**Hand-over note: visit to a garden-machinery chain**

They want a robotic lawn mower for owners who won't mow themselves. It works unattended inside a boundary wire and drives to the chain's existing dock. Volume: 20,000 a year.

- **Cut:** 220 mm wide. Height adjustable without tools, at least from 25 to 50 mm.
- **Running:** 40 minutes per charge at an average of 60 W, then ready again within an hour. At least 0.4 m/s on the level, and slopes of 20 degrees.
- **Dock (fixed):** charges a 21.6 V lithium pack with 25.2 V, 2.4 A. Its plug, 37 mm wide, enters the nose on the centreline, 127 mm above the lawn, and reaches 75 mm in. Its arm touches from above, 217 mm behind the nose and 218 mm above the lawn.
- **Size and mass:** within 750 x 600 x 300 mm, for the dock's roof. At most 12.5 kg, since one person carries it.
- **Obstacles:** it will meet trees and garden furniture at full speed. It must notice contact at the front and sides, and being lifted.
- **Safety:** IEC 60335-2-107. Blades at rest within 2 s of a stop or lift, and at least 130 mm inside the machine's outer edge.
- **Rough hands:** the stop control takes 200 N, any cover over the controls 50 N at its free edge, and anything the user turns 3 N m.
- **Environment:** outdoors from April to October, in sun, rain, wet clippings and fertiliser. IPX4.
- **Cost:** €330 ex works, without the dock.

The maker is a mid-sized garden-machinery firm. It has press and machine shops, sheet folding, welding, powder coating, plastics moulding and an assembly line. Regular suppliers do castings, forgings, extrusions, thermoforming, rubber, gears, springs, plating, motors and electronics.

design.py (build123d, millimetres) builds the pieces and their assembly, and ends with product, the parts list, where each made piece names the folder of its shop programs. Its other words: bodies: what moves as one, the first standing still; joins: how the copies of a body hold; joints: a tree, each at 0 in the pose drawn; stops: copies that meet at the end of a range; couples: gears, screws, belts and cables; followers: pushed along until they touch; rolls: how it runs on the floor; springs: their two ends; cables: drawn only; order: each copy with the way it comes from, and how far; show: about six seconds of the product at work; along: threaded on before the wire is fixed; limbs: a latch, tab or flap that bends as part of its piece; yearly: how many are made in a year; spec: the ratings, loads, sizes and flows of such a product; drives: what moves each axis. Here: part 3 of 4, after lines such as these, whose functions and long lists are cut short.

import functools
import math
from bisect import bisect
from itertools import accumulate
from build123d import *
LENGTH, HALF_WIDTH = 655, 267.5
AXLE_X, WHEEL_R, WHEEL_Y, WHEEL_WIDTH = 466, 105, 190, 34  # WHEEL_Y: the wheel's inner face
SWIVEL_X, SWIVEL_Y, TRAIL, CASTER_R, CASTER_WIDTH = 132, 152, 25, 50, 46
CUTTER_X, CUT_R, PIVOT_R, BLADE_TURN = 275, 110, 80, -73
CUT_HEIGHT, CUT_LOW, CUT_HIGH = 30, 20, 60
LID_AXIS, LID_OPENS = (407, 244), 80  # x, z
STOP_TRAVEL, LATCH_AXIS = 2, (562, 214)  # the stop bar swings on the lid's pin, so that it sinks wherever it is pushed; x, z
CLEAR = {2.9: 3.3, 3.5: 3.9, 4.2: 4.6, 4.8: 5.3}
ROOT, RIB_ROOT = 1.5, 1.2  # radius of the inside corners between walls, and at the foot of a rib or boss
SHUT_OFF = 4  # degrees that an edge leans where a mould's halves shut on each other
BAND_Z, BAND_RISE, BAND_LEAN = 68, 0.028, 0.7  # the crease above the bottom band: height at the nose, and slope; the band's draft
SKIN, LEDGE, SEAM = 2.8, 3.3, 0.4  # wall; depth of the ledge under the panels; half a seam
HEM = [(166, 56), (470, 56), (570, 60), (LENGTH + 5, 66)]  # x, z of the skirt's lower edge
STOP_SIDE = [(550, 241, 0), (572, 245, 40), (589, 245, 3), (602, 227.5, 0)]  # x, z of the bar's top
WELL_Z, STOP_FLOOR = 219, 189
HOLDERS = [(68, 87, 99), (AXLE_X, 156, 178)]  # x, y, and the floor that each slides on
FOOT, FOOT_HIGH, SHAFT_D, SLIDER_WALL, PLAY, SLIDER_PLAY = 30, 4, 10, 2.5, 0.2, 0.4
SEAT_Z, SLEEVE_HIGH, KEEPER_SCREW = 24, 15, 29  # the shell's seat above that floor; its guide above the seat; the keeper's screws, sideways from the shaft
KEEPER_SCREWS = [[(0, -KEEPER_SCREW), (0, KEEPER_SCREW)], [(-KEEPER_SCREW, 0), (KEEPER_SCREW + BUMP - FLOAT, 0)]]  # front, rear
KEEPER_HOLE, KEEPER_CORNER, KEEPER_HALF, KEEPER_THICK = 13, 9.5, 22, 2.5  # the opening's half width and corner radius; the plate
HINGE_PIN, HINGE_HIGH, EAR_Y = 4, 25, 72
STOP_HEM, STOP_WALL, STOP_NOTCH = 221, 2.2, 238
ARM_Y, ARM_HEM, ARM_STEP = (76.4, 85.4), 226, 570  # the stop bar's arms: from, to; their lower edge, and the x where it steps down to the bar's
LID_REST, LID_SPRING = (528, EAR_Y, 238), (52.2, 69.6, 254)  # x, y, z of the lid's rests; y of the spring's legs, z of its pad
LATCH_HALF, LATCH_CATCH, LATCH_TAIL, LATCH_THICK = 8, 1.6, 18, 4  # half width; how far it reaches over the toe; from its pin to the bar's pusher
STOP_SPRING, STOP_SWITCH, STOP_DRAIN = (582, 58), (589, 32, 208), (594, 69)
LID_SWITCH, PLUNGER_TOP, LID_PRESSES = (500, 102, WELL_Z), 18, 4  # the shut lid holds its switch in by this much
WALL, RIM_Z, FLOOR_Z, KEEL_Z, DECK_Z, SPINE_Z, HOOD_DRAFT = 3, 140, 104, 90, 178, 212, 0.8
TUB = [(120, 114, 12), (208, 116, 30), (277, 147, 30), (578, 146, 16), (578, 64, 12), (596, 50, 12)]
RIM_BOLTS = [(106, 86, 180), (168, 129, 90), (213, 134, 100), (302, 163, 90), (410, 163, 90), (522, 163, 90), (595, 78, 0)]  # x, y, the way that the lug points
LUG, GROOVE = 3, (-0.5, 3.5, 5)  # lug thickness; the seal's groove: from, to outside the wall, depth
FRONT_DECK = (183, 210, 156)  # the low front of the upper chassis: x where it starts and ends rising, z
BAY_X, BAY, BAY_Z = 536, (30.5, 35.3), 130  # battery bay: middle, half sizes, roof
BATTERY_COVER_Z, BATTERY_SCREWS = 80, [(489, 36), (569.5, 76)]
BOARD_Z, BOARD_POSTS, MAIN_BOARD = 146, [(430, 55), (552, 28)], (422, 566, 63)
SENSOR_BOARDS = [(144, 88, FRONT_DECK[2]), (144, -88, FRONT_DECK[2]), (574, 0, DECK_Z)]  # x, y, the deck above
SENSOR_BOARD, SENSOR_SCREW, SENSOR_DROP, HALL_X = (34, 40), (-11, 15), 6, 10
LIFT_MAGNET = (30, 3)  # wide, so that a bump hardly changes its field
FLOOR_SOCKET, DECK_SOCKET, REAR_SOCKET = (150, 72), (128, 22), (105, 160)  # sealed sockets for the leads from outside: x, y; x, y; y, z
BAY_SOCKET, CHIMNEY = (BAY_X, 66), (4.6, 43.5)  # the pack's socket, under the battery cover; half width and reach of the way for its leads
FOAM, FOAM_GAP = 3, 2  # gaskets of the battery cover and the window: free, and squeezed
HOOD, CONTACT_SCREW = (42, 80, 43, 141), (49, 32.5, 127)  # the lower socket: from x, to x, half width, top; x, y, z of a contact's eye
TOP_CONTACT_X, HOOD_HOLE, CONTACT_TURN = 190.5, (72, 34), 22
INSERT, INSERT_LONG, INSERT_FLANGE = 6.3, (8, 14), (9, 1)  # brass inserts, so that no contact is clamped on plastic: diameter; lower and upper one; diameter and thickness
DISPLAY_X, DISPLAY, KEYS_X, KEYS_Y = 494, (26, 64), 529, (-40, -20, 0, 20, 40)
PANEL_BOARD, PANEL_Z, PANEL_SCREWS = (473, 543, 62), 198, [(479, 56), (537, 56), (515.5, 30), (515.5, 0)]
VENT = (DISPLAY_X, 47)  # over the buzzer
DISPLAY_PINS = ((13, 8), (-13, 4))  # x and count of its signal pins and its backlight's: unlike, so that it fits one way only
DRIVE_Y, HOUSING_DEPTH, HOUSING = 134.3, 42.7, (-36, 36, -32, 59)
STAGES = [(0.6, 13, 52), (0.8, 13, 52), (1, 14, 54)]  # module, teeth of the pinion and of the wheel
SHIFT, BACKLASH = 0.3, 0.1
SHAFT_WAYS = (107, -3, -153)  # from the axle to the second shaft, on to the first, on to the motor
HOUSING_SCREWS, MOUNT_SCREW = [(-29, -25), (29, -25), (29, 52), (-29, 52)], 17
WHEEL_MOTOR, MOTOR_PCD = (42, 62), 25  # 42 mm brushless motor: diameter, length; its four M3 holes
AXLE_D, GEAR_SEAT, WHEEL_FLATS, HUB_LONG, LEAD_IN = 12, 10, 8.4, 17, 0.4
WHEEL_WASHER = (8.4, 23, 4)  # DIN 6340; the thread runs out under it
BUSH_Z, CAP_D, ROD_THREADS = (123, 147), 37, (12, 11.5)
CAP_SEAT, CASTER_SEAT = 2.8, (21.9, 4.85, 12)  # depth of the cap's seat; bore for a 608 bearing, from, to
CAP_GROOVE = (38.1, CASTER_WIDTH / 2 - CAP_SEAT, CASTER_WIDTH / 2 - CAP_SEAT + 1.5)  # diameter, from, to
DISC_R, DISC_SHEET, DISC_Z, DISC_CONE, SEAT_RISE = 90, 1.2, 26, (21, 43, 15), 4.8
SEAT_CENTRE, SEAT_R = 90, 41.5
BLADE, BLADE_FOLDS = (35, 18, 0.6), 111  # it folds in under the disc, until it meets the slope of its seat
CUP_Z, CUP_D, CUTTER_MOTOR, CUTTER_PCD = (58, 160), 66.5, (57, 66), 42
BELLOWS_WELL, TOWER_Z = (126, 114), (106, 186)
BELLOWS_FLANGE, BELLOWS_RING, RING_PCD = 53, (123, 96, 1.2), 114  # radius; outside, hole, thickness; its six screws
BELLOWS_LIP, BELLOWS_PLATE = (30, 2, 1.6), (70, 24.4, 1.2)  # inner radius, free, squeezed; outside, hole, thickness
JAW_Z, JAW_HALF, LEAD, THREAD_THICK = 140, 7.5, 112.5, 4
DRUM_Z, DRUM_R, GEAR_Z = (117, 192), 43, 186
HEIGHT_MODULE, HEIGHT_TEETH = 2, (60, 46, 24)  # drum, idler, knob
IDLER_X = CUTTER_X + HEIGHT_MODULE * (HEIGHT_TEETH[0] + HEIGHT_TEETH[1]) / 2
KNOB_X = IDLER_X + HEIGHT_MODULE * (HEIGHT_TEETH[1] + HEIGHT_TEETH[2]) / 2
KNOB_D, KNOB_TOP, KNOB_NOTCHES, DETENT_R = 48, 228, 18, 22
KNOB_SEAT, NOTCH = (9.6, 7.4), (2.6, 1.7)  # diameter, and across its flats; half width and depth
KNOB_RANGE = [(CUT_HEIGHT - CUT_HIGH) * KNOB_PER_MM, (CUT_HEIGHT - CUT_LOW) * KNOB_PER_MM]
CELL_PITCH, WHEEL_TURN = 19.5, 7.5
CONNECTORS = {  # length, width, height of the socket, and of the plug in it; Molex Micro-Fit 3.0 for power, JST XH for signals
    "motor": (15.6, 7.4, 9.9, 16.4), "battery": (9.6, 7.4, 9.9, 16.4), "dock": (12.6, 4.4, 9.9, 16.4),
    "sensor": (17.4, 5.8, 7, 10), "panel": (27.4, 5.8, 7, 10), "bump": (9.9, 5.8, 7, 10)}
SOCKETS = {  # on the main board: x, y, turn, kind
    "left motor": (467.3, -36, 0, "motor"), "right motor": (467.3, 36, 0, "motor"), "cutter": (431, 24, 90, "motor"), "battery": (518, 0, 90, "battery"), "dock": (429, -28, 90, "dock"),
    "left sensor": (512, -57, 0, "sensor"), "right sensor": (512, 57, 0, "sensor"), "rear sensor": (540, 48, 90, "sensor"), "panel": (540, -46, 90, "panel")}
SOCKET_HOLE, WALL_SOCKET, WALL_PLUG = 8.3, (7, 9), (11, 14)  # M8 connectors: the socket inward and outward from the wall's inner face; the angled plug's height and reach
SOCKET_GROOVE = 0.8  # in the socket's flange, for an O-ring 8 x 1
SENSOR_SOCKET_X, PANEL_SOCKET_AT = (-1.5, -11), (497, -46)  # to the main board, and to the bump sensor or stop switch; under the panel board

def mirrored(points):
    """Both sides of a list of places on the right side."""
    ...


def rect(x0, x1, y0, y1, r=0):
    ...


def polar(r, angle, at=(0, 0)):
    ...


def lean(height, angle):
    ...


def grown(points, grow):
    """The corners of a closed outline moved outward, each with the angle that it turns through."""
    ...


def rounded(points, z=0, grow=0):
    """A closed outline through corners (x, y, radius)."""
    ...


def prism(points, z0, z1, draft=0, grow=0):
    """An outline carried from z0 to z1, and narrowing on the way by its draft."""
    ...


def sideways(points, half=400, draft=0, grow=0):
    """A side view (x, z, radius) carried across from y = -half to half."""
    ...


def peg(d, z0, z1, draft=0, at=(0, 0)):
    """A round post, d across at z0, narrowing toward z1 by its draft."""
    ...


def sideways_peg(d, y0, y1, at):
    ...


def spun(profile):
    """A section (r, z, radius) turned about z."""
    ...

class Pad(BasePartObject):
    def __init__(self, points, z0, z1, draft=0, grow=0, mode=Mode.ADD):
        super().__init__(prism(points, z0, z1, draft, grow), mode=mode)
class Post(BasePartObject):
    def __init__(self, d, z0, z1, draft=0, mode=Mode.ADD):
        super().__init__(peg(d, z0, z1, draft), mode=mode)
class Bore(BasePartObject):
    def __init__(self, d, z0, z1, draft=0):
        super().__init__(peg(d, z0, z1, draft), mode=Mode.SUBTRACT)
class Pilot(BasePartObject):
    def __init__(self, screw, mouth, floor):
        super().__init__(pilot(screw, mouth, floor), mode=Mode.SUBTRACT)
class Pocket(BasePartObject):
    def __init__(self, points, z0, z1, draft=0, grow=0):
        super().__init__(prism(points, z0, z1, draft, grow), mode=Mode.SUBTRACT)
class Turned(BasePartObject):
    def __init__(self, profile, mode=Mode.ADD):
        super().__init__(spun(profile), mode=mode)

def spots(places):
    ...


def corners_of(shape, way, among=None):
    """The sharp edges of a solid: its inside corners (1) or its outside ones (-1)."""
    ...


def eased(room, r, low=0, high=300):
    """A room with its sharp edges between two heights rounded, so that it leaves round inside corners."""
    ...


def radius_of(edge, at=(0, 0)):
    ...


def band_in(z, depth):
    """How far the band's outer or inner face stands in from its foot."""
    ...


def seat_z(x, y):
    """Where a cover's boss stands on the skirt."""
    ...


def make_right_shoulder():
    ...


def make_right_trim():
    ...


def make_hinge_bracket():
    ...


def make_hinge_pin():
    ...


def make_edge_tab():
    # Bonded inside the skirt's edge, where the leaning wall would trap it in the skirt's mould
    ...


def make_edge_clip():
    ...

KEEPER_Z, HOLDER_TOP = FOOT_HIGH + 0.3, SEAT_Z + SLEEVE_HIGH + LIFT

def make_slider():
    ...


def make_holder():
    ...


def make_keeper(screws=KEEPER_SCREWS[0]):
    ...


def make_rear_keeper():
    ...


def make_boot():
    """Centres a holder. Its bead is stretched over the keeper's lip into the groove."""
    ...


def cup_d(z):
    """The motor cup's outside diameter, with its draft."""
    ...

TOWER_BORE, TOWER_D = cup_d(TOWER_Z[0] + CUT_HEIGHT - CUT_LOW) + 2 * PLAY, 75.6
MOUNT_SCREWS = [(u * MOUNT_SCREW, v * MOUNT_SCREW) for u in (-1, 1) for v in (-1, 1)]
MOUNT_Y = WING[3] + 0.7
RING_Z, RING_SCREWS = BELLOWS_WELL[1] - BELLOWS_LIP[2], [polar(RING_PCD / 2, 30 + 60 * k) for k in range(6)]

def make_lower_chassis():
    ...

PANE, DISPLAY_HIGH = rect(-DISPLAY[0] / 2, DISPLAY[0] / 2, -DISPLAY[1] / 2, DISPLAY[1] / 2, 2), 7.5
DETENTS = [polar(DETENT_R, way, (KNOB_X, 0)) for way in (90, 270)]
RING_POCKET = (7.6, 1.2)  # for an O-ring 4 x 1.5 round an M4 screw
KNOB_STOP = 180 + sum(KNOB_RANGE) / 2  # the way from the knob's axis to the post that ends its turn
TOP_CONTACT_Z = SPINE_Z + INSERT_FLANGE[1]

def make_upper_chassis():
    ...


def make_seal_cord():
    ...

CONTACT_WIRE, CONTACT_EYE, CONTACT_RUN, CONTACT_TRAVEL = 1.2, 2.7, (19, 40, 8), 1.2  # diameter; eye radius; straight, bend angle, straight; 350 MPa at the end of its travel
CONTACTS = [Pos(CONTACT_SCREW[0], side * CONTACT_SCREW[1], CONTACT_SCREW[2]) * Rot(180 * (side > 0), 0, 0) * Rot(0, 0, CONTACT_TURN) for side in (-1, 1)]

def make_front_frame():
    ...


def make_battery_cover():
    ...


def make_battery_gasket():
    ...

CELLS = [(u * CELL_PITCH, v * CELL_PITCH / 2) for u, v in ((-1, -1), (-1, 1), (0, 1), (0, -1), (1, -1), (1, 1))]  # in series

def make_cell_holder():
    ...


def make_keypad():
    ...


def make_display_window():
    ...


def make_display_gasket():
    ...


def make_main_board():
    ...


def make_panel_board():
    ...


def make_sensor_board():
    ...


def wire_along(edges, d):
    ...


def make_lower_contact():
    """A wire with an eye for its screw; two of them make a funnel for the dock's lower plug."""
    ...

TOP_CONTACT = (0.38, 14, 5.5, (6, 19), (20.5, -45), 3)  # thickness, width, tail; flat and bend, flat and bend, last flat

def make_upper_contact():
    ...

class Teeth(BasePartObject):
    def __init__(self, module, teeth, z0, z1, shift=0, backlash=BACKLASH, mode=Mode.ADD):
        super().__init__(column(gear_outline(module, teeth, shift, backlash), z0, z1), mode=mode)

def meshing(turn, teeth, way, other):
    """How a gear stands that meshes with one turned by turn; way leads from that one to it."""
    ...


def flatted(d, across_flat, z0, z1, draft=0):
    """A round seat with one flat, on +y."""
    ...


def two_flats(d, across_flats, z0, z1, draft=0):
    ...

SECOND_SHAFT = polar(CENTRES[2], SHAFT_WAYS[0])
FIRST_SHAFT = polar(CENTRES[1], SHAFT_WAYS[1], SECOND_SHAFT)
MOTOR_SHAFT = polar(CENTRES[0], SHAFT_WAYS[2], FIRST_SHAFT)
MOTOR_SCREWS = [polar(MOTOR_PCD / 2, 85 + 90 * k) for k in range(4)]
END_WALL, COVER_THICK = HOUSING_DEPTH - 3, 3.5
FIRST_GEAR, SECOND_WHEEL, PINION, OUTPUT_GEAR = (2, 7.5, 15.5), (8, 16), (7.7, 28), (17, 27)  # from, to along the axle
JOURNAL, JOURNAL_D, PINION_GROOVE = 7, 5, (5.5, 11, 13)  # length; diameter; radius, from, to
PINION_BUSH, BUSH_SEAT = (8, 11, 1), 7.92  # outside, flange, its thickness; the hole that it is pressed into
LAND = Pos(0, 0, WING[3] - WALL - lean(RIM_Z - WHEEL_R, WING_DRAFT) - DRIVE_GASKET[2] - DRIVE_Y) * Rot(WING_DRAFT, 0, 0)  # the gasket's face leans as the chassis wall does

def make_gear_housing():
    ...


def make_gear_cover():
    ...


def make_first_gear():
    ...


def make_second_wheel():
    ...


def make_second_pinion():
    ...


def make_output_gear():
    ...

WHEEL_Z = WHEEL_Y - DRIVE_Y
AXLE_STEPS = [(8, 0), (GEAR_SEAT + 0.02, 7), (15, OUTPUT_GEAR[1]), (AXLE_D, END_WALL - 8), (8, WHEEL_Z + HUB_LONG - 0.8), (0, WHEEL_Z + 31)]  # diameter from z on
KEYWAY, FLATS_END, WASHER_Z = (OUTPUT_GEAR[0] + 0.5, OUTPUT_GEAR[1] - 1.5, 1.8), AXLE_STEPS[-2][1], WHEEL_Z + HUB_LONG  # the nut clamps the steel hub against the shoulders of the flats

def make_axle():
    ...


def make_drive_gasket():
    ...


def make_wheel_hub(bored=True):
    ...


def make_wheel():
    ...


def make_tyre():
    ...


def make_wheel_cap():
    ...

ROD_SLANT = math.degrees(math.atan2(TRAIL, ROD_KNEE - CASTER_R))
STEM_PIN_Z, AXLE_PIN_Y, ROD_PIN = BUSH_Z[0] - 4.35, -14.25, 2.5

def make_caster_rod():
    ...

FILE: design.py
def make_caster_half():
    r, half, cap, (d, floor, top) = CASTER_R, CASTER_WIDTH / 2, CAP_D / 2, CASTER_SEAT
    groove, seat, groove_top = CAP_GROOVE
    rib = prism(rect(0, r, -0.8, 0.8), 0, half, -0.55) & spun([(12.5, 0.5), (r - 1.5, 0.5), (r - 1.8, 10), (r - 3.4, half - 3, 3), (cap + 1, half - 1.5), (cap, 10.6), (12.5, 10.6)])
    with BuildPart() as caster:
        Turned([(r, 0), (r - 0.4, 10, 60), (r - 2, half - 1.5, 5), (cap + 0.1, half), (cap + 0.1, groove_top), (groove / 2, groove_top), (groove / 2, seat), (cap - 1.5, seat),
                (cap - 1.6, top), (d / 2 + LEAD_IN, top), (d / 2, top - LEAD_IN), (d / 2, floor), (9.7, floor), (9.6, 0), (13.5, 0), (13.7, 9.4),
                (cap + 1.2, 9.4), (cap + 2.6, half - 3), (r - 4.7, half - 4.3, 2.5), (r - 3.2, 10, 57), (r - 3, 0)])
        with PolarLocations(0, 6):
            add(rib)
        with Locations((0, r - 5.2)):
            Post(5.6, 0, half - 3.2, -0.55)
            Post(2.9, 0, -2.5)  # peg and socket locate the halves for hot-plate welding
        with Locations((0, 5.2 - r)):
            Post(5.6, 0, half - 3.2, -0.55)
            Bore(3.05, 0, 16, 0.55)
    return caster.part

def make_caster_cap():
    cap = CAP_D / 2
    with BuildPart() as part:
        Turned([(5.6, 3.3), (cap - 0.1, 2.7), (cap - 0.05, 1.35), (cap + 0.45, 1.35), (cap + 0.45, 0.6), (cap, 0), (cap - 1.5, 0), (cap - 1.6, 1.2), (5.6, 1.8)])  # its rim snaps into the wheel's groove
    return part.part


# ================================================================ cutter, about its own axis
def disc_form(lift):
    """All that lies above the disc's underside; with lift, above its top side."""
    top_r, foot_r, high = DISC_CONE
    under = [(0, high), (top_r, high, 6), (foot_r, 0, 8), (DISC_R - 3.2, 0, 4), (DISC_R + 3, 9.3), (DISC_R + 3, 40), (0, 40)]
    moved = [(max(p.X, 0) if old[0] else 0, p.Y, *[r - math.copysign(lift, turn) for r in old[2:]]) for (p, turn), old in zip(grown(under, -lift), under)]
    bump = [(0, -9), (SEAT_R + 7, -9), (SEAT_R + 7, -2.5), (SEAT_R - 4, SEAT_RISE, 6), (0, SEAT_RISE)]
    bump = [(p.X if old[0] else 0, p.Y, *[r + lift for r in old[2:]]) for (p, _), old in zip(grown(bump, lift), bump)]
    return spun(moved).cut(*[spun(bump).translate((*polar(SEAT_CENTRE, 120 * k), 0)) for k in range(3)])


DISC_PEGS = [polar(12, 60 + 120 * k) for k in range(3)]


def make_disc():
    with BuildPart() as disc:
        add(disc_form(0))
        add(disc_form(DISC_SHEET), mode=Mode.SUBTRACT)
        Post(2 * DISC_R - 0.4, -1, 30, mode=Mode.INTERSECT)
        chamfer([edge for edge in corners_of(disc.part, -1) if radius_of(edge) > DISC_R - 0.3], 0.2)  # the cut rim is brushed off, for the hand that changes a blade
        Bore(5.3, 0, 30)
        with spots(DISC_PEGS):
            Bore(3.2, 0, 30)
        with PolarLocations(PIVOT_R, 3):
            Bore(7.1, 0, 30)  # self-clinching standoff M4
    return disc.part


BLADE_TIP, BLADE_BEVEL = math.sqrt(CUT_R ** 2 - (BLADE[1] / 2 - 1) ** 2) - PIVOT_R, 20


def make_blade():
    long, wide, thick = BLADE
    run = thick / math.tan(math.radians(BLADE_BEVEL))
    with BuildPart() as blade:
        Pad(rect(BLADE_TIP - long, BLADE_TIP, -wide / 2, wide / 2, 1), 0, thick)
        with BuildSketch(Plane.YZ):
            for side in (1, -1):
                add(Face(rounded([(side * wide / 2, 0), (side * wide / 2, thick), (side * (wide / 2 - run), thick)])))
        extrude(amount=long, both=True, mode=Mode.SUBTRACT)
        Bore(6.2, 0, thick)
    return blade.part


BLADE_SCREW = [(0, -2.8), (4.2, -2.8), (4.5, -2.5), (4.5, 0), (3, 0), (3, 0.8), (2, 0.8), (2, 6.4), (1.6, 6.8), (0, 6.8)]


def make_blade_screw():
    with BuildPart() as screw:
        Turned(BLADE_SCREW)
        with BuildSketch(Plane.XY.offset(-2.8)):
            RegularPolygon(1.5, 6, major_radius=False)
        extrude(amount=2, mode=Mode.SUBTRACT)
    return screw.part


HUB_Z, HUB_SEAT, HUB_HIGH = DISC_Z + DISC_CONE[2] + DISC_SHEET, (10.06, 9.06), 8
CUTTER_SHAFT, DISC_WASHER = 12, (5.3, 30, 2)  # the bolt clamps washer, disc and hub against the shaft's shoulder


def make_disc_hub():
    with BuildPart() as hub:
        Turned([(0, 0), (17, 0), (16.9, 3), (15.6, 3), (15.3, 12), (13.6, 12), (13.3, 3), (7.8, 3), (7.6, HUB_HIGH), (0, HUB_HIGH)])  # the ring is a labyrinth round the cup's boss
        with spots(DISC_PEGS):
            Post(3, 0, -1)
        add(flatted(*HUB_SEAT, 0, HUB_HIGH), mode=Mode.SUBTRACT)
    return hub.part


def thread_z(angle):
    """The middle of the drum's first thread; a right hand."""
    return JAW_Z + LEAD * (angle - 90) / 360


def helical(r0, r1, below, above, a0, a1, steps=12):
    """A length of thread between two angles. Its section reaches below and above the thread's middle; None reaches down to the drum's foot."""
    def section(a):
        z0, z1 = DRUM_Z[0] - 3 if below is None else thread_z(a) - below, thread_z(a) + above
        inner = r0(thread_z(a)) if callable(r0) else r0
        return Wire.make_polygon([(*polar(r, a), z) for r, z in ((inner, z0), (r1, z0), (r1, z1), (inner, z1))])
    return Solid.make_loft([section(a0 + (a1 - a0) * k / steps) for k in range(steps + 1)])


THREAD_SPAN = (90 + (CUT_LOW - CUT_HEIGHT) * 360 / LEAD - 14, 90 + (CUT_HIGH - CUT_HEIGHT) * 360 / LEAD + 14)
CUP_FLOOR = CUP_Z[0] + 3.5
CUTTER_SCREWS = [polar(CUTTER_PCD / 2, 45 + 90 * k) for k in range(4)]


def make_motor_cup():
    z0, z1 = CUP_Z
    groove = helical(30, 46, THREAD_THICK / 2 + PLAY, THREAD_THICK / 2 + PLAY, 70, 110, 4)
    jaws = [max(prism(rect(0.6, JAW_HALF, 32, DRUM_R - 1), JAW_Z - 3, JAW_Z + 5).cut(groove).solids(), key=lambda s: s.center().Z), min(prism(rect(-JAW_HALF, -0.6, 32, DRUM_R - 1), JAW_Z - 5, JAW_Z + 3).cut(groove).solids(), key=lambda s: s.center().Z)]
    with BuildPart() as cup:
        Post(CUP_D, z0, z1, -0.55)
        add([jaw.rotate(Axis.Z, turn) for jaw in jaws for turn in (0, 180)])
        add(eased(peg(CUP_D - 5, CUP_FLOOR, z1, -0.55), RIB_ROOT, high=CUP_FLOOR + 1), mode=Mode.SUBTRACT)
        Post(24, z0, z0 - 6.5, 1)
        Bore(19, z0 - 4.5, CUP_FLOOR)  # 12 x 19 x 5 lip seal, and the motor's pilot
        Bore(CUTTER_SHAFT + 1, z0 - 7, z0)
        Turned(rect(BELLOWS_LIP[0] - 0.6, CUP_D, z0, z0 + BELLOWS_LIP[2]), mode=Mode.SUBTRACT)
        with spots(CUTTER_SCREWS):
            Bore(4.4, z0, CUP_FLOOR)
            Bore(RING_POCKET[0], CUP_FLOOR - RING_POCKET[1], CUP_FLOOR)
    return cup.part


def make_bellows_plate():
    outside, hole, thick = BELLOWS_PLATE
    with BuildPart() as plate:
        Post(outside, 0, thick)
        Bore(hole, 0, thick)
        with spots(CUTTER_SCREWS):
            Bore(4.4, 0, thick)
    return plate.part


def make_bellows_ring():
    outside, hole, thick = BELLOWS_RING
    with BuildPart() as clamp:
        Post(outside, 0, thick)
        Bore(hole, 0, thick)
        with spots(RING_SCREWS):
            Bore(CLEAR[3.5], 0, thick)
    return clamp.part


def under_thread(r0, r1, above, more=0):
    """All that lies under one start, and this many degrees more. Its ends lean, since the mould's two cores shut on them."""
    ends, foot, wedges = (THREAD_SPAN[0] - more, THREAD_SPAN[1] + more), DRUM_Z[0] - 3, []
    for a, way in zip(ends, (-1, 1)):
        top = thread_z(a) - THREAD_THICK / 2
        wedge = prism([(0, top), (way * lean(top - foot, SHUT_OFF), foot), (-way, foot)], r0(foot) + 1 if callable(r0) else r0 + 1, r1 - 0.5)
        wedges.append(wedge.transform_shape(Plane.YZ.reverse_transform).rotate(Axis.Z, a))
    return helical(r0, r1, None, above, *ends).fuse(*wedges)


def drum_threads():
    """For each start: all that lies under the thread's upper flank, and all under its lower flank."""
    tower = lambda z: TOWER_D / 2 - lean(z - DRUM_Z[0], 0.55) + 0.3
    pair = under_thread(tower, DRUM_R + 2, THREAD_THICK / 2), under_thread(30, DRUM_R + 2.2, -THREAD_THICK / 2, 0.6)
    return [[s.rotate(Axis.Z, turn) for turn in (0, 180)] for s in pair]


def make_height_drum():
    z0, z1 = DRUM_Z
    upper, lower = drum_threads()
    with BuildPart() as drum:
        Post(2 * DRUM_R + 6, z0, z1, -0.55)
        Teeth(HEIGHT_MODULE, HEIGHT_TEETH[0], GEAR_Z, z1, backlash=0.3)
        Turned([(DRUM_R + 3.9, GEAR_Z), (55.2, GEAR_Z), (55, z1 - 2.8, ROOT), (DRUM_R + 4.1, z1 - 2.8, ROOT)], mode=Mode.SUBTRACT)
        add(peg(2 * DRUM_R, z0, z1, -0.55).cut(*upper), mode=Mode.SUBTRACT)
        add([peg(2 * DRUM_R + 1.6, z0 - 1, z1, 0.55) & under for under in lower], mode=Mode.SUBTRACT)
    return drum.part


def make_idler():
    rim = HEIGHT_MODULE * (HEIGHT_TEETH[1] / 2 - 2.5)
    with BuildPart() as idler:
        Teeth(HEIGHT_MODULE, HEIGHT_TEETH[1], 0, 6, backlash=0.3)
        Bore(2 * rim, 2.6, 6, -1)
        Post(16, 0, 8, 1)
        Bore(10.4, 0, 8)
    return idler.part


def make_knob_gear():
    rim = HEIGHT_MODULE * (HEIGHT_TEETH[2] / 2 - 2.5)
    with BuildPart() as gear:
        Teeth(HEIGHT_MODULE, HEIGHT_TEETH[2], 0, 6, backlash=0.3)
        Bore(2 * rim, 2.6, 6, -1)
        Post(15, 0, 10.5, 1)
        add(two_flats(*KNOB_SEAT, 3, 11), mode=Mode.SUBTRACT)
        Bore(CLEAR[4.2], 0, 3)
    return gear.part


def make_knob():
    r, low, foot = KNOB_D / 2, SPINE_Z + 1, GEAR_Z + 3
    with BuildPart() as knob:
        Turned([(0, KNOB_TOP), (r - 0.8, KNOB_TOP, 2), (r, low + NOTCH[1]), (r, low), (r - 3.6, low), (r - 3.9, KNOB_TOP - 2.5, RIB_ROOT), (0, KNOB_TOP - 2.5)])
        Pad([(-20, -1.8, 1), (20, -1.8, 0), (23, 0, 0.5), (20, 1.8, 0), (-20, 1.8, 1)], KNOB_TOP - 1, KNOB_TOP + 5, 2)  # grip and pointer
        Post(9.8, GEAR_Z + 10.7, KNOB_TOP - 1, -0.55)
        add(two_flats(*KNOB_SEAT, GEAR_Z + 11, foot, 0.55))
        Pilot(4.2, foot, KNOB_TOP - 4)
        with PolarLocations(0, 4, 45):
            Pad(rect(4, 10, -0.9, 0.9), SPINE_Z + 2, KNOB_TOP - 1, -0.55)
        for way in (KNOB_STOP - KNOB_RANGE[1], KNOB_STOP - KNOB_RANGE[0]):  # each face meets the post at one end of the turn
            side = 1 if way > KNOB_STOP else -1
            with PolarLocations(0, 1, way):
                Pad(rect(12.5, r - 3, side * 2.02, side * 3.6), low, KNOB_TOP - 1, -0.55)
        Pad(rect(12.9, 14.5, -2.2, 2.2), low, KNOB_TOP - 1, -0.55)  # ties the two into a box
        with PolarLocations(DETENT_R, KNOB_NOTCHES, 90):
            add(prism([(-NOTCH[0], low - 0.1), (NOTCH[0], low - 0.1), (0, low - 0.1 + NOTCH[1])], -3, 3).transform_shape(Plane.YZ.reverse_transform), mode=Mode.SUBTRACT)
    return knob.part


COLLAR_R = TOWER_D / 2 + 0.1


def bellows_line():
    """r, z along the middle of the bellows' wall."""
    low, high = CUP_Z[0], RING_Z + BELLOWS_LIP[1]
    inner, outer, cuff = 36.5, 46, cup_d(low + 3) / 2 + 0.8
    return [(cuff, low), (cuff, low + 8), (outer, low + 17), (inner, low + 27), (outer, low + 37), (COLLAR_R, TOWER_Z[0] - 1), (COLLAR_R, high)]


def make_bellows():
    line, half_walls, (lip_r, lip, _) = bellows_line(), (1, 0.8, 0.7, 0.7, 0.7, 1, 1), BELLOWS_LIP  # thin folds: they push back with 5 N
    with BuildPart() as bellows:
        Turned([*[(r + t, z) for (r, z), t in zip(line, half_walls)], *[(r - t, z) for (r, z), t in zip(line, half_walls)][::-1]])
        Turned(rect(lip_r, line[0][0], CUP_Z[0], CUP_Z[0] + lip))
        Turned(rect(COLLAR_R, BELLOWS_FLANGE, RING_Z, RING_Z + lip))
    return bellows.part


# ================================================================ springs and bought parts
def ring(bore, outside, high):
    with BuildPart() as part:
        Post(outside, 0, high)
        Bore(bore, 0, high)
    return part.part


SPRING_WIRE = {"holder": 0.8, "stop": 0.9, "latch": 0.7, "detent": 0.7}


def make_holder_spring():
    return ring(18 - 2 * SPRING_WIRE["holder"], 18, HOLDER_TOP - SEAT_Z - 3)


def make_stop_spring():
    return ring(10 - 2 * SPRING_WIRE["stop"], 10, STOP_SIDE[1][1] - STOP_WALL - STOP_FLOOR)


def make_latch_spring():
    return ring(8 - 2 * SPRING_WIRE["latch"], 8, LATCH_AXIS[1] - LATCH_THICK / 2 - STOP_FLOOR)


BALL_Z = SPINE_Z + 0.9 + NOTCH[1] - 2.5 * math.hypot(1, NOTCH[1] / NOTCH[0])  # seated in a notch of the knob


def make_detent_spring():
    return ring(4.8 - 2 * SPRING_WIRE["detent"], 4.8, BALL_Z - 1.7 - (SPINE_Z - 15))


LID_SPRING_TIPS = [(LID_AXIS[0] + 24, LID_SPRING[0], LID_SPRING[2] - 0.45), (LID_AXIS[0] + 22, LID_SPRING[1], WELL_Z + 0.45)]


def make_lid_spring():
    with BuildPart() as spring:
        add(sideways_peg(7.7, LID_SPRING[0] - 0.7, LID_SPRING[1] + 0.7, LID_AXIS).cut(sideways_peg(5.1, 0, 100, LID_AXIS)))
        for tip, root in zip(LID_SPRING_TIPS, (polar(3.2, 108, LID_AXIS), polar(3.2, 228, LID_AXIS))):
            add(wire_along([Edge.make_line((root[0], tip[1], root[1]), tip)], 1.3))
    return spring.part


def make_tapping(d, length):
    with BuildPart() as screw:
        Turned([(0, -length), (0.1 * d, -length), (d / 2, 0.8 * d - length), (d / 2, 0), (0.95 * d, 0), (0.95 * d, 0.48 * d), (0.62 * d, 0.83 * d), (0, 0.83 * d)])
        with PolarLocations(0, 2, 0, 180):
            Pocket(rect(-0.5 * d, 0.5 * d, -0.11 * d, 0.11 * d), 0.4 * d, d)
    return screw.part


def socket_screw(profile, top, key):
    with BuildPart() as screw:
        Turned(profile)
        with BuildSketch(Plane.XY.offset(top)):
            RegularPolygon(key / 2, 6, major_radius=False)
        extrude(amount=-1.3, mode=Mode.SUBTRACT)
    return screw.part


def make_button_screw(length):
    return socket_screw([(0, -length), (1.55, -length), (2, 0.48 - length), (2, 0), (3.8, 0), (3.8, 0.33), (3.45, 0.88), (1.55, 2.2), (0, 2.2)], 2.2, 2.5)


def make_motor_screw():
    return socket_screw([(0, -8), (1.2, -8), (1.5, -7.7), (1.5, -1.86), (3.36, 0), (0, 0)], 0, 2)


def make_disc_bolt():
    with BuildPart() as bolt:
        with BuildSketch():
            RegularPolygon(4, 6, major_radius=False)
        extrude(amount=3.5)
        Turned([(0, -12), (1.9, -12), (2.5, -11.4), (2.5, 0), (0, 0)])
    return bolt.part


def make_nut(d, across_flats, high, collar=0, collar_d=12.2):
    with BuildPart() as nut:
        with BuildSketch():
            RegularPolygon(across_flats / 2, 6, major_radius=False)
        extrude(amount=high)
        if collar:
            Post(collar_d, high, high + collar, 20.5 if d > 4 else 15.5)
        Bore(d, 0, high + collar)
    return nut.part


def make_pinion_bush():
    (outside, flange, thick), bore = PINION_BUSH, JOURNAL_D / 2 + 0.02
    with BuildPart() as bush:
        Turned([(bore, 0), (flange / 2, 0), (flange / 2, thick), (outside / 2, thick), (outside / 2, JOURNAL), (bore, JOURNAL)])
    return bush.part


def make_insert(long, blind=0):
    """Its flange is at z = 0. With blind, it has a threaded hole of that depth in each end."""
    flange, thick = INSERT_FLANGE
    with BuildPart() as insert:
        Post(flange, 0, thick)
        Post(INSERT, thick, long)
        for z0, z1 in ((0, blind), (long, long - blind)) if blind else ((0, long),):
            Bore(4, z0, z1)
    return insert.part


def make_clinch_nut():
    with BuildPart() as nut:
        Turned([(2, -0.9), (2.7, -0.9), (2.7, 0), (3.95, 0), (3.95, 2), (2, 2)])
    return nut.part


def make_bush():
    with BuildPart() as bush:
        Turned([(4.1, -1.5), (8, -1.5), (8, 0), (6, 0), (6, 8), (4.1, 8)])  # the bore as it comes; it closes when the bush is pressed in
    return bush.part


BATTERY_LEADS = [(u * 1.5, v * 1.5) for u, v in ((-1, -1), (-1, 1), (1, 1), (1, -1))]  # Micro-Fit 3.0 pitch


def make_wall_socket():
    """Fitted from inside, so that its lead passes no hole. The wall's inner face is at z = 0."""
    inward, outward = WALL_SOCKET
    with BuildPart() as socket:
        Turned([(0, -inward), (4, -inward), (4, -3), (6.5, -3), (6.5, 0), (4, 0), (4, outward), (2.75, outward), (2.75, outward - 5), (0, outward - 5)])
        Turned(rect(4, 5.3, -SOCKET_GROOVE, 0), mode=Mode.SUBTRACT)
    return socket.part


def make_wall_plug():
    (_, foot), (high, reach) = WALL_SOCKET, WALL_PLUG
    with BuildPart() as plug:
        Turned([(0, foot - 5), (2.75, foot - 5), (2.75, foot), (4.5, foot), (4.5, foot + high, 2), (0, foot + high)])
        add(Solid.make_cone(3.4, 2.4, reach, Plane((0, 0, foot + high - 5), z_dir=(1, 0, 0))))
    return plug.part


def make_vent():
    with BuildPart() as vent:
        Turned([(4.8, -4), (5.9, -4), (6.5, -WALL), (6, -WALL), (6, 1.2), (8, 1.2), (8, 5, 1.5), (0, 5), (0, 3), (4.8, 3)])
    return vent.part


def make_lip_seal(shaft, outside, high):
    with BuildPart() as seal:
        Turned([(shaft / 2 + 0.6, 0), (outside / 2 + 0.12, 0), (outside / 2 + 0.12, high), (shaft / 2 + 0.6, high), (shaft / 2 - 0.5, high / 2)])
    return seal.part


RING_TAG = (0.8, 12, 1.6)  # thickness; reach and height of its barrel's mouth


def make_ring_tag():
    thick, reach, high = RING_TAG
    with BuildPart() as tag:
        Post(8, 0, thick)
        Pad(rect(0, reach, -high, high), 0, thick)
        Pad(rect(reach - 5, reach, -high, high), 0, 2 * high)
        Bore(4.3, 0, thick)
    return tag.part


SWITCH_BUSH, SWITCH_PLUG = 12, 6  # lengths under the pedestal's top


def make_stop_switch():
    with BuildPart() as switch:
        Turned([(0, -SWITCH_BUSH + 3), (2.5, -SWITCH_BUSH + 3), (2.5, -SWITCH_BUSH), (4, -SWITCH_BUSH), (4, 0), (6.5, 0), (6.5, 8, 1), (2.05, 8), (2.05, -5), (0, -5)])
    return switch.part


def make_stop_plug():
    with BuildPart() as plug:
        Post(5, -SWITCH_BUSH, 3 - SWITCH_BUSH)
        Post(9, -SWITCH_BUSH, -SWITCH_BUSH - SWITCH_PLUG)
    return plug.part


def make_key():
    with BuildPart() as key:
        with BuildSketch(Plane.XZ):
            SlotOverall(KEYWAY[1] - KEYWAY[0], 3, rotation=90)
        extrude(amount=-3)
    return key.part


def make_cell():
    with BuildPart() as cell:
        Turned([(0, 0), (8.8, 0), (9.2, 0.5), (9.2, 63.3), (8.8, 63.8), (3.3, 63.8), (3.3, 65), (0, 65)])
    return cell.part


def slab(x, y, z):
    with BuildPart() as part:
        Pad(rect(-x / 2, x / 2, -y / 2, y / 2), 0, z)
    return part.part


def make_wheel_stator():
    d, long = WHEEL_MOTOR
    with BuildPart() as stator:
        Turned([(4.1, 2), (6, 2), (6, 0), (d / 2, 0, 1), (d / 2, -long, 2), (0, -long), (0, 6 - long), (11, 6 - long), (11, -9), (4.1, -9)])
        with spots(MOTOR_SCREWS):
            Bore(3, 0, -6)
    return stator.part


def make_wheel_rotor():
    with BuildPart() as rotor:
        Turned([(0, COVER_THICK), (4, COVER_THICK), (4, -9.2), (10.5, -9.2), (10.5, 6.2 - WHEEL_MOTOR[1]), (0, 6.2 - WHEEL_MOTOR[1])])
        Teeth(STAGES[0][0], STAGES[0][1], COVER_THICK, COVER_THICK + 7.4, SHIFT)
    return rotor.part


SHAFT_END, SHAFT_SHOULDER = HUB_Z + 0.5 - CUP_FLOOR, HUB_Z + HUB_HIGH - CUP_FLOOR


def make_cutter_stator():
    d, long = CUTTER_MOTOR
    with BuildPart() as stator:
        Turned([(CUTTER_SHAFT / 2 + 0.05, -1.5), (9.45, -1.5), (9.45, 0), (d / 2, 0, 1), (d / 2, long, 2), (0, long), (0, long - 7), (14, long - 7), (14, 10), (CUTTER_SHAFT / 2 + 0.05, 10)])
        with spots(CUTTER_SCREWS):
            Bore(4, 0, 8)
    return stator.part


def make_cutter_rotor():
    with BuildPart() as rotor:
        Turned([(0, SHAFT_END), (5, SHAFT_END), (5, SHAFT_SHOULDER), (CUTTER_SHAFT / 2, SHAFT_SHOULDER), (CUTTER_SHAFT / 2, 10.2), (13.5, 10.2), (13.5, CUTTER_MOTOR[1] - 7.2), (0, CUTTER_MOTOR[1] - 7.2)])
        Pocket(rect(-6, 6, 4, 6), SHAFT_END, SHAFT_SHOULDER)
        Bore(5, SHAFT_END, SHAFT_END + 12)
    return rotor.part


def make_display():
    with BuildPart() as display:
        Pad(rect(-16, 16, -36, 36), 2.5, DISPLAY_HIGH)
        for x, pins in DISPLAY_PINS:
            Pad(rect(x - 1.25, x + 1.25, -1.25 * pins, 1.25 * pins), 0, 2.5)
    return display.part


def socket_room(kind):
    """The inside of a socket, with the corner cut off that lets the plug in one way only."""
    x, y = (size / 2 - 0.8 for size in CONNECTORS[kind][:2])
    return [(-x, -y), (x - 1.2, -y), (x, 1.2 - y), (x, y), (-x, y)]


def socket_plan(kind):
    long, wide = CONNECTORS[kind][:2]
    return rect(-long / 2, long / 2, -wide / 2, wide / 2)


def make_socket(kind):
    high = CONNECTORS[kind][2]
    with BuildPart() as socket:
        Pad(socket_plan(kind), 0, high)
        Pocket(socket_room(kind), 2, high)
    return socket.part


def make_bay_socket():
    """Snaps into the floor from inside, with its mouth 1 below it."""
    long, _, high, _ = CONNECTORS["battery"]
    with BuildPart() as bay:
        Pad(socket_plan("battery"), 0, high)
        Pad(socket_plan("battery"), high - WALL - 2.5, high - WALL - 1, grow=1.5)
        add([sideways([(side * long / 2, high - 1), (side * (long / 2 + 0.5), high - 1), (side * long / 2, high)], 1.5) for side in (1, -1)])
        Pocket(socket_room("battery"), 2, high)
    return bay.part


def make_plug(kind):
    long, wide, high, top = CONNECTORS[kind]
    with BuildPart() as plug:
        Pad(socket_room(kind), 2, high)
        Pad(rect(0.4 - long / 2, long / 2 - 0.4, 0.3 - wide / 2, wide / 2 - 0.3), high, top)
    return plug.part


def solid(shape):
    with BuildPart() as part:
        add(shape)
    return part.part


# ================================================================ places
SIDES, UP, DOWN, UNDER = (-1, 1), [0, 0, 1], [0, 0, -1], Rot(180, 0, 0)
DRIVES = [Plane((AXLE_X, side * DRIVE_Y, WHEEL_R), (-side, 0, 0), (0, side, 0)).location for side in SIDES]
AXLES = [drive * Rot(0, 0, WHEEL_TURN) for drive in DRIVES]
SECOND_TURN = meshing(WHEEL_TURN, STAGES[2][2], SHAFT_WAYS[0], STAGES[2][1])
FIRST_TURN = meshing(SECOND_TURN, STAGES[1][2], SHAFT_WAYS[1], STAGES[1][1])
ROTOR_TURN = meshing(FIRST_TURN, STAGES[0][2], SHAFT_WAYS[2], STAGES[0][1])
IDLER_TURN = meshing(0, HEIGHT_TEETH[0], 0, HEIGHT_TEETH[1])
SWIVELS = [Pos(SWIVEL_X, side * SWIVEL_Y) for side in SIDES]
CASTERS = [swivel * Pos(TRAIL, 0, CASTER_R) * Rot(-90, 0, 0) for swivel in SWIVELS]
CASTER_HALVES = [caster * flip for caster in CASTERS for flip in (UNDER, Rot(0, 0, 0))]
CUTTER = Pos(CUTTER_X, 0)
DISC = CUTTER * Rot(0, 0, BLADE_TURN)
PIVOTS = [DISC * Rot(0, 0, 120 * k) * Pos(PIVOT_R, 0, CUT_HEIGHT) for k in range(3)]
HOLDER_AT = [Pos(x, side * y, z) for x, y, z in HOLDERS for side in SIDES]
KEEPERS = [at * Pos(0, 0, KEEPER_Z) for at in HOLDER_AT]
HINGES = [Pos(x, 0, z - HINGE_HIGH) for x, z in (LID_AXIS, LATCH_AXIS)]
CLIPS_Y = (ARM_Y[1] + 0.2, ARM_Y[0] + STOP_WALL + 0.2)  # outside the stop bar's arms, and outside its legs
SWITCHES = [Pos(STOP_SWITCH), Pos(LID_SWITCH)]
PACK_Z = BATTERY_COVER_Z + 2.5 + CELL_PITCH + 1.2
PACK_TOP = PACK_Z + CELL_PITCH + 1.2
PACK = Plane((BAY_X, 0, PACK_Z), (1, 0, 0), (0, -1, 0)).location
LINKS = [(CELLS[k], CELLS[k + 1], 32.5 if k % 2 == 0 else -32.7) for k in range(5)]
SENSORS = [Pos(x, y, deck - WALL - SENSOR_DROP) * UNDER for x, y, deck in SENSOR_BOARDS]
SENSOR_SOCKETS = [Pos(x, 0, 1.6) * Rot(0, 0, 90) for x in SENSOR_SOCKET_X]
PANEL_SOCKET = Pos(*PANEL_SOCKET_AT, PANEL_Z - 1.6) * UNDER
CONNECTED = {kind: [(Pos(x, y, BOARD_Z + 1.6) * Rot(0, 0, turn), "Main board-1") for x, y, turn, its in SOCKETS.values() if its == kind] for kind in CONNECTORS}  # each socket's place and board
CONNECTED["sensor"] += [(at * SENSOR_SOCKETS[0], f"Sensor board-{k}") for k, at in enumerate(SENSORS, 1)]
CONNECTED["bump"] += [(at * SENSOR_SOCKETS[1], f"Sensor board-{k}") for k, at in enumerate(SENSORS, 1)]
CONNECTED["panel"] += [(PANEL_SOCKET, "Panel board-1")]
PLUGGED = {kind: [at for at, _ in places] for kind, places in CONNECTED.items()}
BAY_AT = Pos(*BAY_SOCKET, FLOOR_Z - 1 + CONNECTORS["battery"][2]) * UNDER
WALL_SOCKETS = [*[Pos(x, side * y, z) * flip * Rot(0, 0, 180) for (x, y), z, flip in ((FLOOR_SOCKET, FLOOR_Z + WALL, UNDER), (DECK_SOCKET, FRONT_DECK[2] - WALL, Pos())) for side in SIDES],
                Pos(TUB[3][0] - WALL - lean(REAR_SOCKET[1] - RIM_Z, HOOD_DRAFT), *REAR_SOCKET) * Rot(0, 90 - HOOD_DRAFT, 0) * Rot(0, 0, 90)]
EYES = [Pos(CONTACT_SCREW[0], side * CONTACT_SCREW[1], CONTACT_SCREW[2]) for side in SIDES]
RING_TAGS = [*[at * Pos(0, 0, -CONTACT_WIRE / 2) * UNDER for at in EYES], Pos(TOP_CONTACT_X, 0, TOP_CONTACT_Z - INSERT_LONG[1]) * Rot(0, 0, -90) * UNDER]
INSERT_HOLE = INSERT_LONG[1] / 2 - 0.5
MODULE = (50, 69, 3.5)
FRAME_BOLTS, CHASSIS_BOLTS = mirrored(RIM_BOLTS[:2]), mirrored(RIM_BOLTS[2:])


def on_band(x):
    return [Pos(x, side * (HALF_WIDTH - band_in(HEM[0][1], SKIN)), HEM[0][1]) * Rot(0, 0, 90 - 90 * side) * Rot(BAND_LEAN, 0, 0) for side in SIDES]


def from_below(places, z):
    return [Pos(p[0], p[1], z(p) if callable(z) else z) * UNDER for p in places]


def in_cups(places):
    return from_below(places, lambda p: seat_z(*p) - 2.6)


if __name__ == "__main__":
    screw_29, screw_35, screw_35_long = make_tapping(2.9, 9.5), make_tapping(3.5, 9.5), make_tapping(3.5, 13)
    screw_42, screw_42_long, screw_48 = make_tapping(4.2, 13), make_tapping(4.2, 16), make_tapping(4.8, 19)
    screw_m4_short, screw_m4, screw_m4_long, motor_screw, lock_nut, clinch_nut = make_button_screw(6), make_button_screw(8), make_button_screw(12), make_motor_screw(), make_nut(8, 13, 6.8, 2.4), make_clinch_nut()
    washer_8, wheel_washer, wide_washer, shim = ring(8.4, 16, 1.6), ring(*WHEEL_WASHER), ring(4.4, 18, 1.2), ring(8.1, 12, 1)
    inner_608, outer_608, inner_6001, outer_6001 = ring(8, 12.5, 7), ring(13, 22, 7), ring(12, 17.1, 8), ring(17.6, 28, 8)
    housing, gear_cover, first_gear, second_wheel, pinion = make_gear_housing(), make_gear_cover(), make_first_gear(), make_second_wheel(), make_second_pinion()
    output_gear, axle, key, gasket, stator, rotor = make_output_gear(), make_axle(), make_key(), make_drive_gasket(), make_wheel_stator(), make_wheel_rotor()
    wheel, tyre, wheel_cap, axle_seal, gear_pin = make_wheel(), make_tyre(), make_wheel_cap(), make_lip_seal(AXLE_D, 22, 7), solid(peg(3, 0, 28))
    rod, caster_half, caster_cap, bush, spacer, rod_pin = make_caster_rod(), make_caster_half(), make_caster_cap(), make_bush(), ring(8.1, 11, 10), solid(peg(ROD_PIN, -6, 6))
    blade, blade_screw, bracket, hinge_pin, push_clip = make_blade(), make_blade_screw(), make_hinge_bracket(), make_hinge_pin(), ring(4, 9, 0.8)
    slider, holder, keeper, rear_keeper, boot, holder_spring, stop_spring = make_slider(), make_holder(), make_keeper(), make_rear_keeper(), make_boot(), make_holder_spring(), make_stop_spring()
    cell, cell_holder, link, sensor_board, contact = make_cell(), make_cell_holder(), slab(CELL_PITCH + 7, 7, 0.2), make_sensor_board(), make_lower_contact()
    tab, clip, turret_sensor, holder_magnet, lift_magnet = make_edge_tab(), make_edge_clip(), solid(peg(22, 0, 8)), solid(peg(8, 0, 3)), solid(peg(LIFT_MAGNET[0], 0, LIFT_MAGNET[1]))
    wall_socket, socket_nut, wall_plug, insert, wheel_hub, pinion_bush = make_wall_socket(), make_nut(8, 11, 3), make_wall_plug(), make_insert(INSERT_LONG[0]), make_wheel_hub(), make_pinion_bush()

    switch, plunger, switch_nut, switch_plug = make_stop_switch(), solid(peg(4, 2, PLUNGER_TOP)), make_nut(8, 13, 4), make_stop_plug()
    gear_spacer, standoff, ring_tag, cell_tab = ring(10.1, 12.4, 9.9), ring(4, 7.1, 6), make_ring_tag(), slab(12, 7, 0.2)
    screw_seal, socket_seal, detent_spring, ball = solid(Solid.make_torus(2.75, 0.75)), solid(Solid.make_torus(4.5, 0.5)), make_detent_spring(), solid(Solid.make_sphere(2.5, angle1=-90))
    right_shoulder, right_trim = make_right_shoulder(), make_right_trim()
    sockets, plugs = ({kind: make(kind) for kind in CONNECTORS} for make in (make_socket, make_plug))

    assembly = Compound(children=[
        Pos() * make_lower_chassis(),  # Lower chassis-1
        Pos() * make_upper_chassis(),  # Upper chassis-1
        Pos() * make_seal_cord(),  # Seal cord-1
        Pos() * make_front_frame(),  # Front frame-1
        *[at * screw_48 for at in from_below(CHASSIS_BOLTS, RIM_Z - LUG)],  # Rim screw
        *[at * screw_48 for at in from_below(FRAME_BOLTS, RIM_Z - LUG - 2.5)],  # Frame screw
        *[at * wall_socket for at in WALL_SOCKETS],  # Wall socket
        *[at * Pos(0, 0, -SOCKET_GROOVE / 2) * socket_seal for at in WALL_SOCKETS],  # Socket seal
        *[at * Pos(0, 0, WALL) * socket_nut for at in WALL_SOCKETS],  # Socket nut
        *[at * wall_plug for at in WALL_SOCKETS],  # Wall plug
        BAY_AT * make_bay_socket(),  # Bay socket-1
        BAY_AT * plugs["battery"],  # Pack plug-1
        Pos(*VENT, SPINE_Z) * make_vent(),  # Vent-1
        Pos(*VENT, SPINE_Z + 0.6) * solid(Solid.make_torus(6.75, 0.75)),  # Vent seal-1

        *[at * housing for at in DRIVES],  # Gear housing
        *[at * gear_cover for at in DRIVES],  # Gear cover
        *[at * Pos(*p, -COVER_THICK) * UNDER * screw_35_long for at in DRIVES for p in HOUSING_SCREWS],  # Housing screw
        *[at * Pos(*MOTOR_SHAFT, -COVER_THICK) * stator for at in DRIVES],  # Wheel motor stator
        *[at * Pos(*MOTOR_SHAFT, -COVER_THICK) * Rot(0, 0, ROTOR_TURN) * rotor for at in DRIVES],  # Wheel motor rotor
        *[at * Pos(*MOTOR_SHAFT) * Pos(*MOTOR_SCREWS[k]) * motor_screw for at in DRIVES for k in (0, 1, 3)],  # Motor screw
        *[at * Pos(*FIRST_SHAFT, -1.5) * gear_pin for at in DRIVES],  # Gear pin
        *[at * Pos(*FIRST_SHAFT) * Rot(0, 0, FIRST_TURN) * first_gear for at in DRIVES],  # First gear
        *[at * Pos(*SECOND_SHAFT) * Rot(0, 0, SECOND_TURN) * second_wheel for at in DRIVES],  # Second gear
        *[at * Pos(*SECOND_SHAFT) * Rot(0, 0, SECOND_TURN) * pinion for at in DRIVES],  # Second pinion
        *[at * Pos(*SECOND_SHAFT, z) * flip * pinion_bush for at in DRIVES for z, flip in ((PINION[0] - 0.2, UNDER), (PINION[1] + 0.2, Pos()))],  # Pinion bush
        *[at * output_gear for at in AXLES],  # Output gear
        *[at * Pos(0, 0, AXLE_STEPS[1][1]) * gear_spacer for at in AXLES],  # Gear spacer
        *[at * axle for at in AXLES],  # Axle
        *[at * Pos(0, GEAR_SEAT / 2 - KEYWAY[2], (KEYWAY[0] + KEYWAY[1]) / 2) * key for at in AXLES],  # Key
        *[at * inner_608 for at in DRIVES],  # Cover bearing inner ring
        *[at * outer_608 for at in DRIVES],  # Cover bearing outer ring
        *[at * Pos(0, 0, END_WALL - 8) * inner_6001 for at in DRIVES],  # Axle bearing inner ring
        *[at * Pos(0, 0, END_WALL - 8) * outer_6001 for at in DRIVES],  # Axle bearing outer ring
        *[at * Pos(0, 0, END_WALL + 0.3) * axle_seal for at in DRIVES],  # Axle seal
        *[at * LAND * gasket for at in DRIVES],  # Drive gasket
        *[at * Pos(*p, MOUNT_Y - DRIVE_Y) * screw_42_long for at in DRIVES for p in MOUNT_SCREWS],  # Drive screw
        *[at * Pos(0, 0, WHEEL_Z) * wheel_hub for at in AXLES],  # Wheel hub
        *[at * Pos(0, 0, WHEEL_Z) * wheel for at in AXLES],  # Wheel
        *[at * Pos(0, 0, WHEEL_Z) * tyre for at in AXLES],  # Tyre
        *[at * Pos(0, 0, WASHER_Z) * wheel_washer for at in AXLES],  # Wheel washer
        *[at * Pos(0, 0, WASHER_Z + WHEEL_WASHER[2]) * lock_nut for at in AXLES],  # Wheel nut
        *[at * Pos(0, 0, WHEEL_Z + WHEEL_WIDTH - 3) * wheel_cap for at in AXLES],  # Wheel cap

        *[at * rod for at in SWIVELS],  # Caster rod
        *[at * Pos(0, 0, z) * flip * bush for at in SWIVELS for z, flip in zip(BUSH_Z, (Rot(0, 0, 0), UNDER))],  # Swivel bush
        *[at * Pos(0, 0, STEM_PIN_Z) * Rot(90, 0, 0) * rod_pin for at in SWIVELS],  # Stem pin
        *[at * Pos(0, 0, z) * washer_8 for at in SWIVELS for z in (BUSH_Z[0] - 3.1, BUSH_Z[1] + 1.7)],  # Stem washer
        *[at * Pos(0, 0, BUSH_Z[1] + 3.3) * lock_nut for at in SWIVELS],  # Stem nut
        *[at * Pos(TRAIL, AXLE_PIN_Y, CASTER_R) * Rot(0, -ROD_SLANT, 0) * rod_pin for at in SWIVELS],  # Caster pin
        *[at * caster_half for at in CASTER_HALVES],  # Caster half
        *[at * Pos(0, 0, 5) * inner_608 for at in CASTER_HALVES],  # Caster bearing inner ring
        *[at * Pos(0, 0, 5) * outer_608 for at in CASTER_HALVES],  # Caster bearing outer ring
        *[at * Pos(0, 0, -5) * spacer for at in CASTERS],  # Caster spacer
        *[at * Pos(0, 0, 12) * shim for at in CASTER_HALVES],  # Caster shim
        *[at * Pos(0, 0, 13) * lock_nut for at in CASTERS],  # Caster nut
        *[at * Pos(0, 0, CASTER_WIDTH / 2 - CAP_SEAT) * caster_cap for at in CASTER_HALVES],  # Caster cap

        CUTTER * make_motor_cup(),  # Motor cup-1
        CUTTER * make_bellows(),  # Bellows-1
        CUTTER * Pos(0, 0, RING_Z - BELLOWS_RING[2]) * make_bellows_ring(),  # Bellows ring-1
        *[CUTTER * at * screw_35 for at in from_below(RING_SCREWS, RING_Z - BELLOWS_RING[2])],  # Ring screw
        CUTTER * Pos(0, 0, CUP_Z[0] - BELLOWS_PLATE[2]) * make_bellows_plate(),  # Bellows plate-1
        *[CUTTER * Pos(*p, CUP_FLOOR - RING_POCKET[1] / 2) * screw_seal for p in CUTTER_SCREWS],  # Screw seal
        CUTTER * Pos(0, 0, CUP_Z[0] - 4.5) * make_lip_seal(CUTTER_SHAFT, 19, 5),  # Cutter seal-1
        CUTTER * Pos(0, 0, CUP_FLOOR) * make_cutter_stator(),  # Cutter motor stator-1
        DISC * Pos(0, 0, CUP_FLOOR) * make_cutter_rotor(),  # Cutter motor rotor-1
        *[CUTTER * at * screw_m4_long for at in from_below(CUTTER_SCREWS, CUP_Z[0] - BELLOWS_PLATE[2])],  # Cutter screw
        DISC * Pos(0, 0, HUB_Z) * make_disc_hub(),  # Disc hub-1
        DISC * Pos(0, 0, DISC_Z) * make_disc(),  # Disc-1
        DISC * Pos(0, 0, HUB_Z - DISC_SHEET - DISC_WASHER[2]) * ring(*DISC_WASHER),  # Disc washer-1
        DISC * Pos(0, 0, HUB_Z - DISC_SHEET - DISC_WASHER[2]) * UNDER * make_disc_bolt(),  # Disc bolt-1
        *[at * Pos(0, 0, DISC_Z + SEAT_RISE - CUT_HEIGHT) * standoff for at in PIVOTS],  # Blade nut
        *[at * blade for at in PIVOTS],  # Blade
        *[at * blade_screw for at in PIVOTS],  # Blade screw
        CUTTER * make_height_drum(),  # Height drum-1
        Pos(IDLER_X, 0, GEAR_Z) * Rot(0, 0, IDLER_TURN) * make_idler(),  # Idler gear-1
        Pos(IDLER_X, 0, GEAR_Z - 1.5) * wide_washer,  # Idler washer-1
        Pos(IDLER_X, 0, GEAR_Z - 1.5) * UNDER * screw_42,  # Gear screw-1
        Pos(KNOB_X, 0, GEAR_Z) * make_knob_gear(),  # Knob gear-1
        Pos(KNOB_X, 0, GEAR_Z) * UNDER * screw_42,  # Gear screw-2
        Pos(KNOB_X, 0) * make_knob(),  # Height knob-1
        Pos(KNOB_X, 0, SPINE_Z) * ring(10.5, 20, 2),  # Knob washer-1
        Pos(KNOB_X, 0, SPINE_Z - 1.2) * solid(Solid.make_torus(6, 1)),  # Knob seal-1
        *[Pos(*p, SPINE_Z - 15) * detent_spring for p in DETENTS],  # Detent spring
        *[Pos(*p, BALL_Z) * ball for p in DETENTS],  # Detent ball

        *[PACK * Pos(*p) * (UNDER if k % 2 else Rot(0, 0, 0)) * Pos(0, 0, -32.5) * cell for k, p in enumerate(CELLS)],  # Cell
        *[PACK * flip * Pos(0, 0, -32.5) * cell_holder for flip in (Rot(0, 0, 0), UNDER)],  # Cell holder
        *[PACK * Pos((a[0] + b[0]) / 2, (a[1] + b[1]) / 2, z) * Rot(0, 0, 90 * (a[0] == b[0])) * link for a, b, z in LINKS],  # Cell link
        *[PACK * Pos(*p, -32.7) * cell_tab for p in (CELLS[0], CELLS[-1])],  # Cell tab
        Pos(BAY_X, 0, PACK_TOP) * slab(*MODULE),  # Protection module-1
        Pos(BAY_X - 10.5, 0, PACK_TOP + MODULE[2]) * slab(24, 64, 3.5),  # Battery pad-1
        Pos(0, 0, FLOOR_Z - FOAM_GAP) * make_battery_gasket(),  # Battery gasket-1
        Pos() * make_battery_cover(),  # Battery cover-1
        *[at * screw_42_long for at in from_below(mirrored(BATTERY_SCREWS), FLOOR_Z - FOAM_GAP - 2.5)],  # Battery screw
        Pos(MAIN_BOARD[0], 0, BOARD_Z) * make_main_board(),  # Main board-1
        *[Pos(x, y, BOARD_Z + 1.6) * screw_35 for x, y in mirrored(BOARD_POSTS)],  # Board screw
        Pos(PANEL_BOARD[0], 0, PANEL_Z - 1.6) * make_panel_board(),  # Panel board-1
        *[at * screw_35 for at in from_below(mirrored(PANEL_SCREWS), PANEL_Z - 1.6)],  # Panel screw
        Pos(DISPLAY_X, 0, PANEL_Z) * make_display(),  # Display-1
        Pos(DISPLAY_X, 0, PANEL_Z + DISPLAY_HIGH) * make_display_window(),  # Display window-1
        Pos(DISPLAY_X, 0, PANEL_Z + DISPLAY_HIGH + 1.5) * make_display_gasket(),  # Display gasket-1
        Pos(KEYS_X, 0, PANEL_Z) * make_keypad(),  # Keypad-1
        *[at * sensor_board for at in SENSORS],  # Sensor board
        *[at * Pos(*p, 1.6) * screw_29 for at in SENSORS for p in mirrored([SENSOR_SCREW])],  # Sensor screw
        *[at * sockets["motor"] for at, _ in CONNECTED["motor"]],  # Motor socket
        *[at * plugs["motor"] for at in PLUGGED["motor"]],  # Motor plug
        *[at * sockets["battery"] for at, _ in CONNECTED["battery"]],  # Battery socket
        *[at * plugs["battery"] for at in PLUGGED["battery"]],  # Battery plug
        *[at * sockets["dock"] for at, _ in CONNECTED["dock"]],  # Dock socket
        *[at * plugs["dock"] for at in PLUGGED["dock"]],  # Dock plug
        *[at * sockets["sensor"] for at, _ in CONNECTED["sensor"]],  # Sensor socket
        *[at * plugs["sensor"] for at in PLUGGED["sensor"]],  # Sensor plug
        *[at * sockets["panel"] for at, _ in CONNECTED["panel"]],  # Panel socket
        *[at * plugs["panel"] for at in PLUGGED["panel"]],  # Panel plug
        *[at * sockets["bump"] for at, _ in CONNECTED["bump"]],  # Bump socket
        *[at * plugs["bump"] for at in PLUGGED["bump"]],  # Bump plug
        *[at * contact for at in CONTACTS],  # Lower contact
        *[at * ring_tag for at in RING_TAGS],  # Ring terminal
        *[at * Pos(0, 0, CONTACT_WIRE / 2) * insert for at in EYES],  # Contact insert
        *[at * Pos(0, 0, RING_TAG[0]) * screw_m4 for at in RING_TAGS[:2]],  # Contact screw
        Pos(TOP_CONTACT_X, 0, TOP_CONTACT_Z) * UNDER * make_insert(INSERT_LONG[1], INSERT_HOLE),  # Terminal insert-1
        Pos(TOP_CONTACT_X, 0, TOP_CONTACT_Z) * make_upper_contact(),  # Upper contact-1
        *[at * screw_m4_short for at in (Pos(TOP_CONTACT_X, 0, TOP_CONTACT_Z + TOP_CONTACT[0]), RING_TAGS[2] * Pos(0, 0, RING_TAG[0]))],  # Terminal screw

        *[at * slider for at in HOLDER_AT],  # Slider
        *[at * holder for at in HOLDER_AT],  # Shell holder
        *[at * holder_magnet for at in HOLDER_AT[:2]],  # Holder magnet
        *[at * Pos(0, 0, -10.6) * turret_sensor for at in HOLDER_AT[:2]],  # Bump sensor
        *[at * keeper for at in KEEPERS[:2]],  # Keeper
        *[at * rear_keeper for at in KEEPERS[2:]],  # Rear keeper
        *[at * Pos(*p, KEEPER_THICK) * screw_35 for k, at in enumerate(KEEPERS) for p in KEEPER_SCREWS[k // 2]],  # Keeper screw
        *[at * Pos(0, 0, KEEPER_THICK) * boot for at in KEEPERS],  # Boot
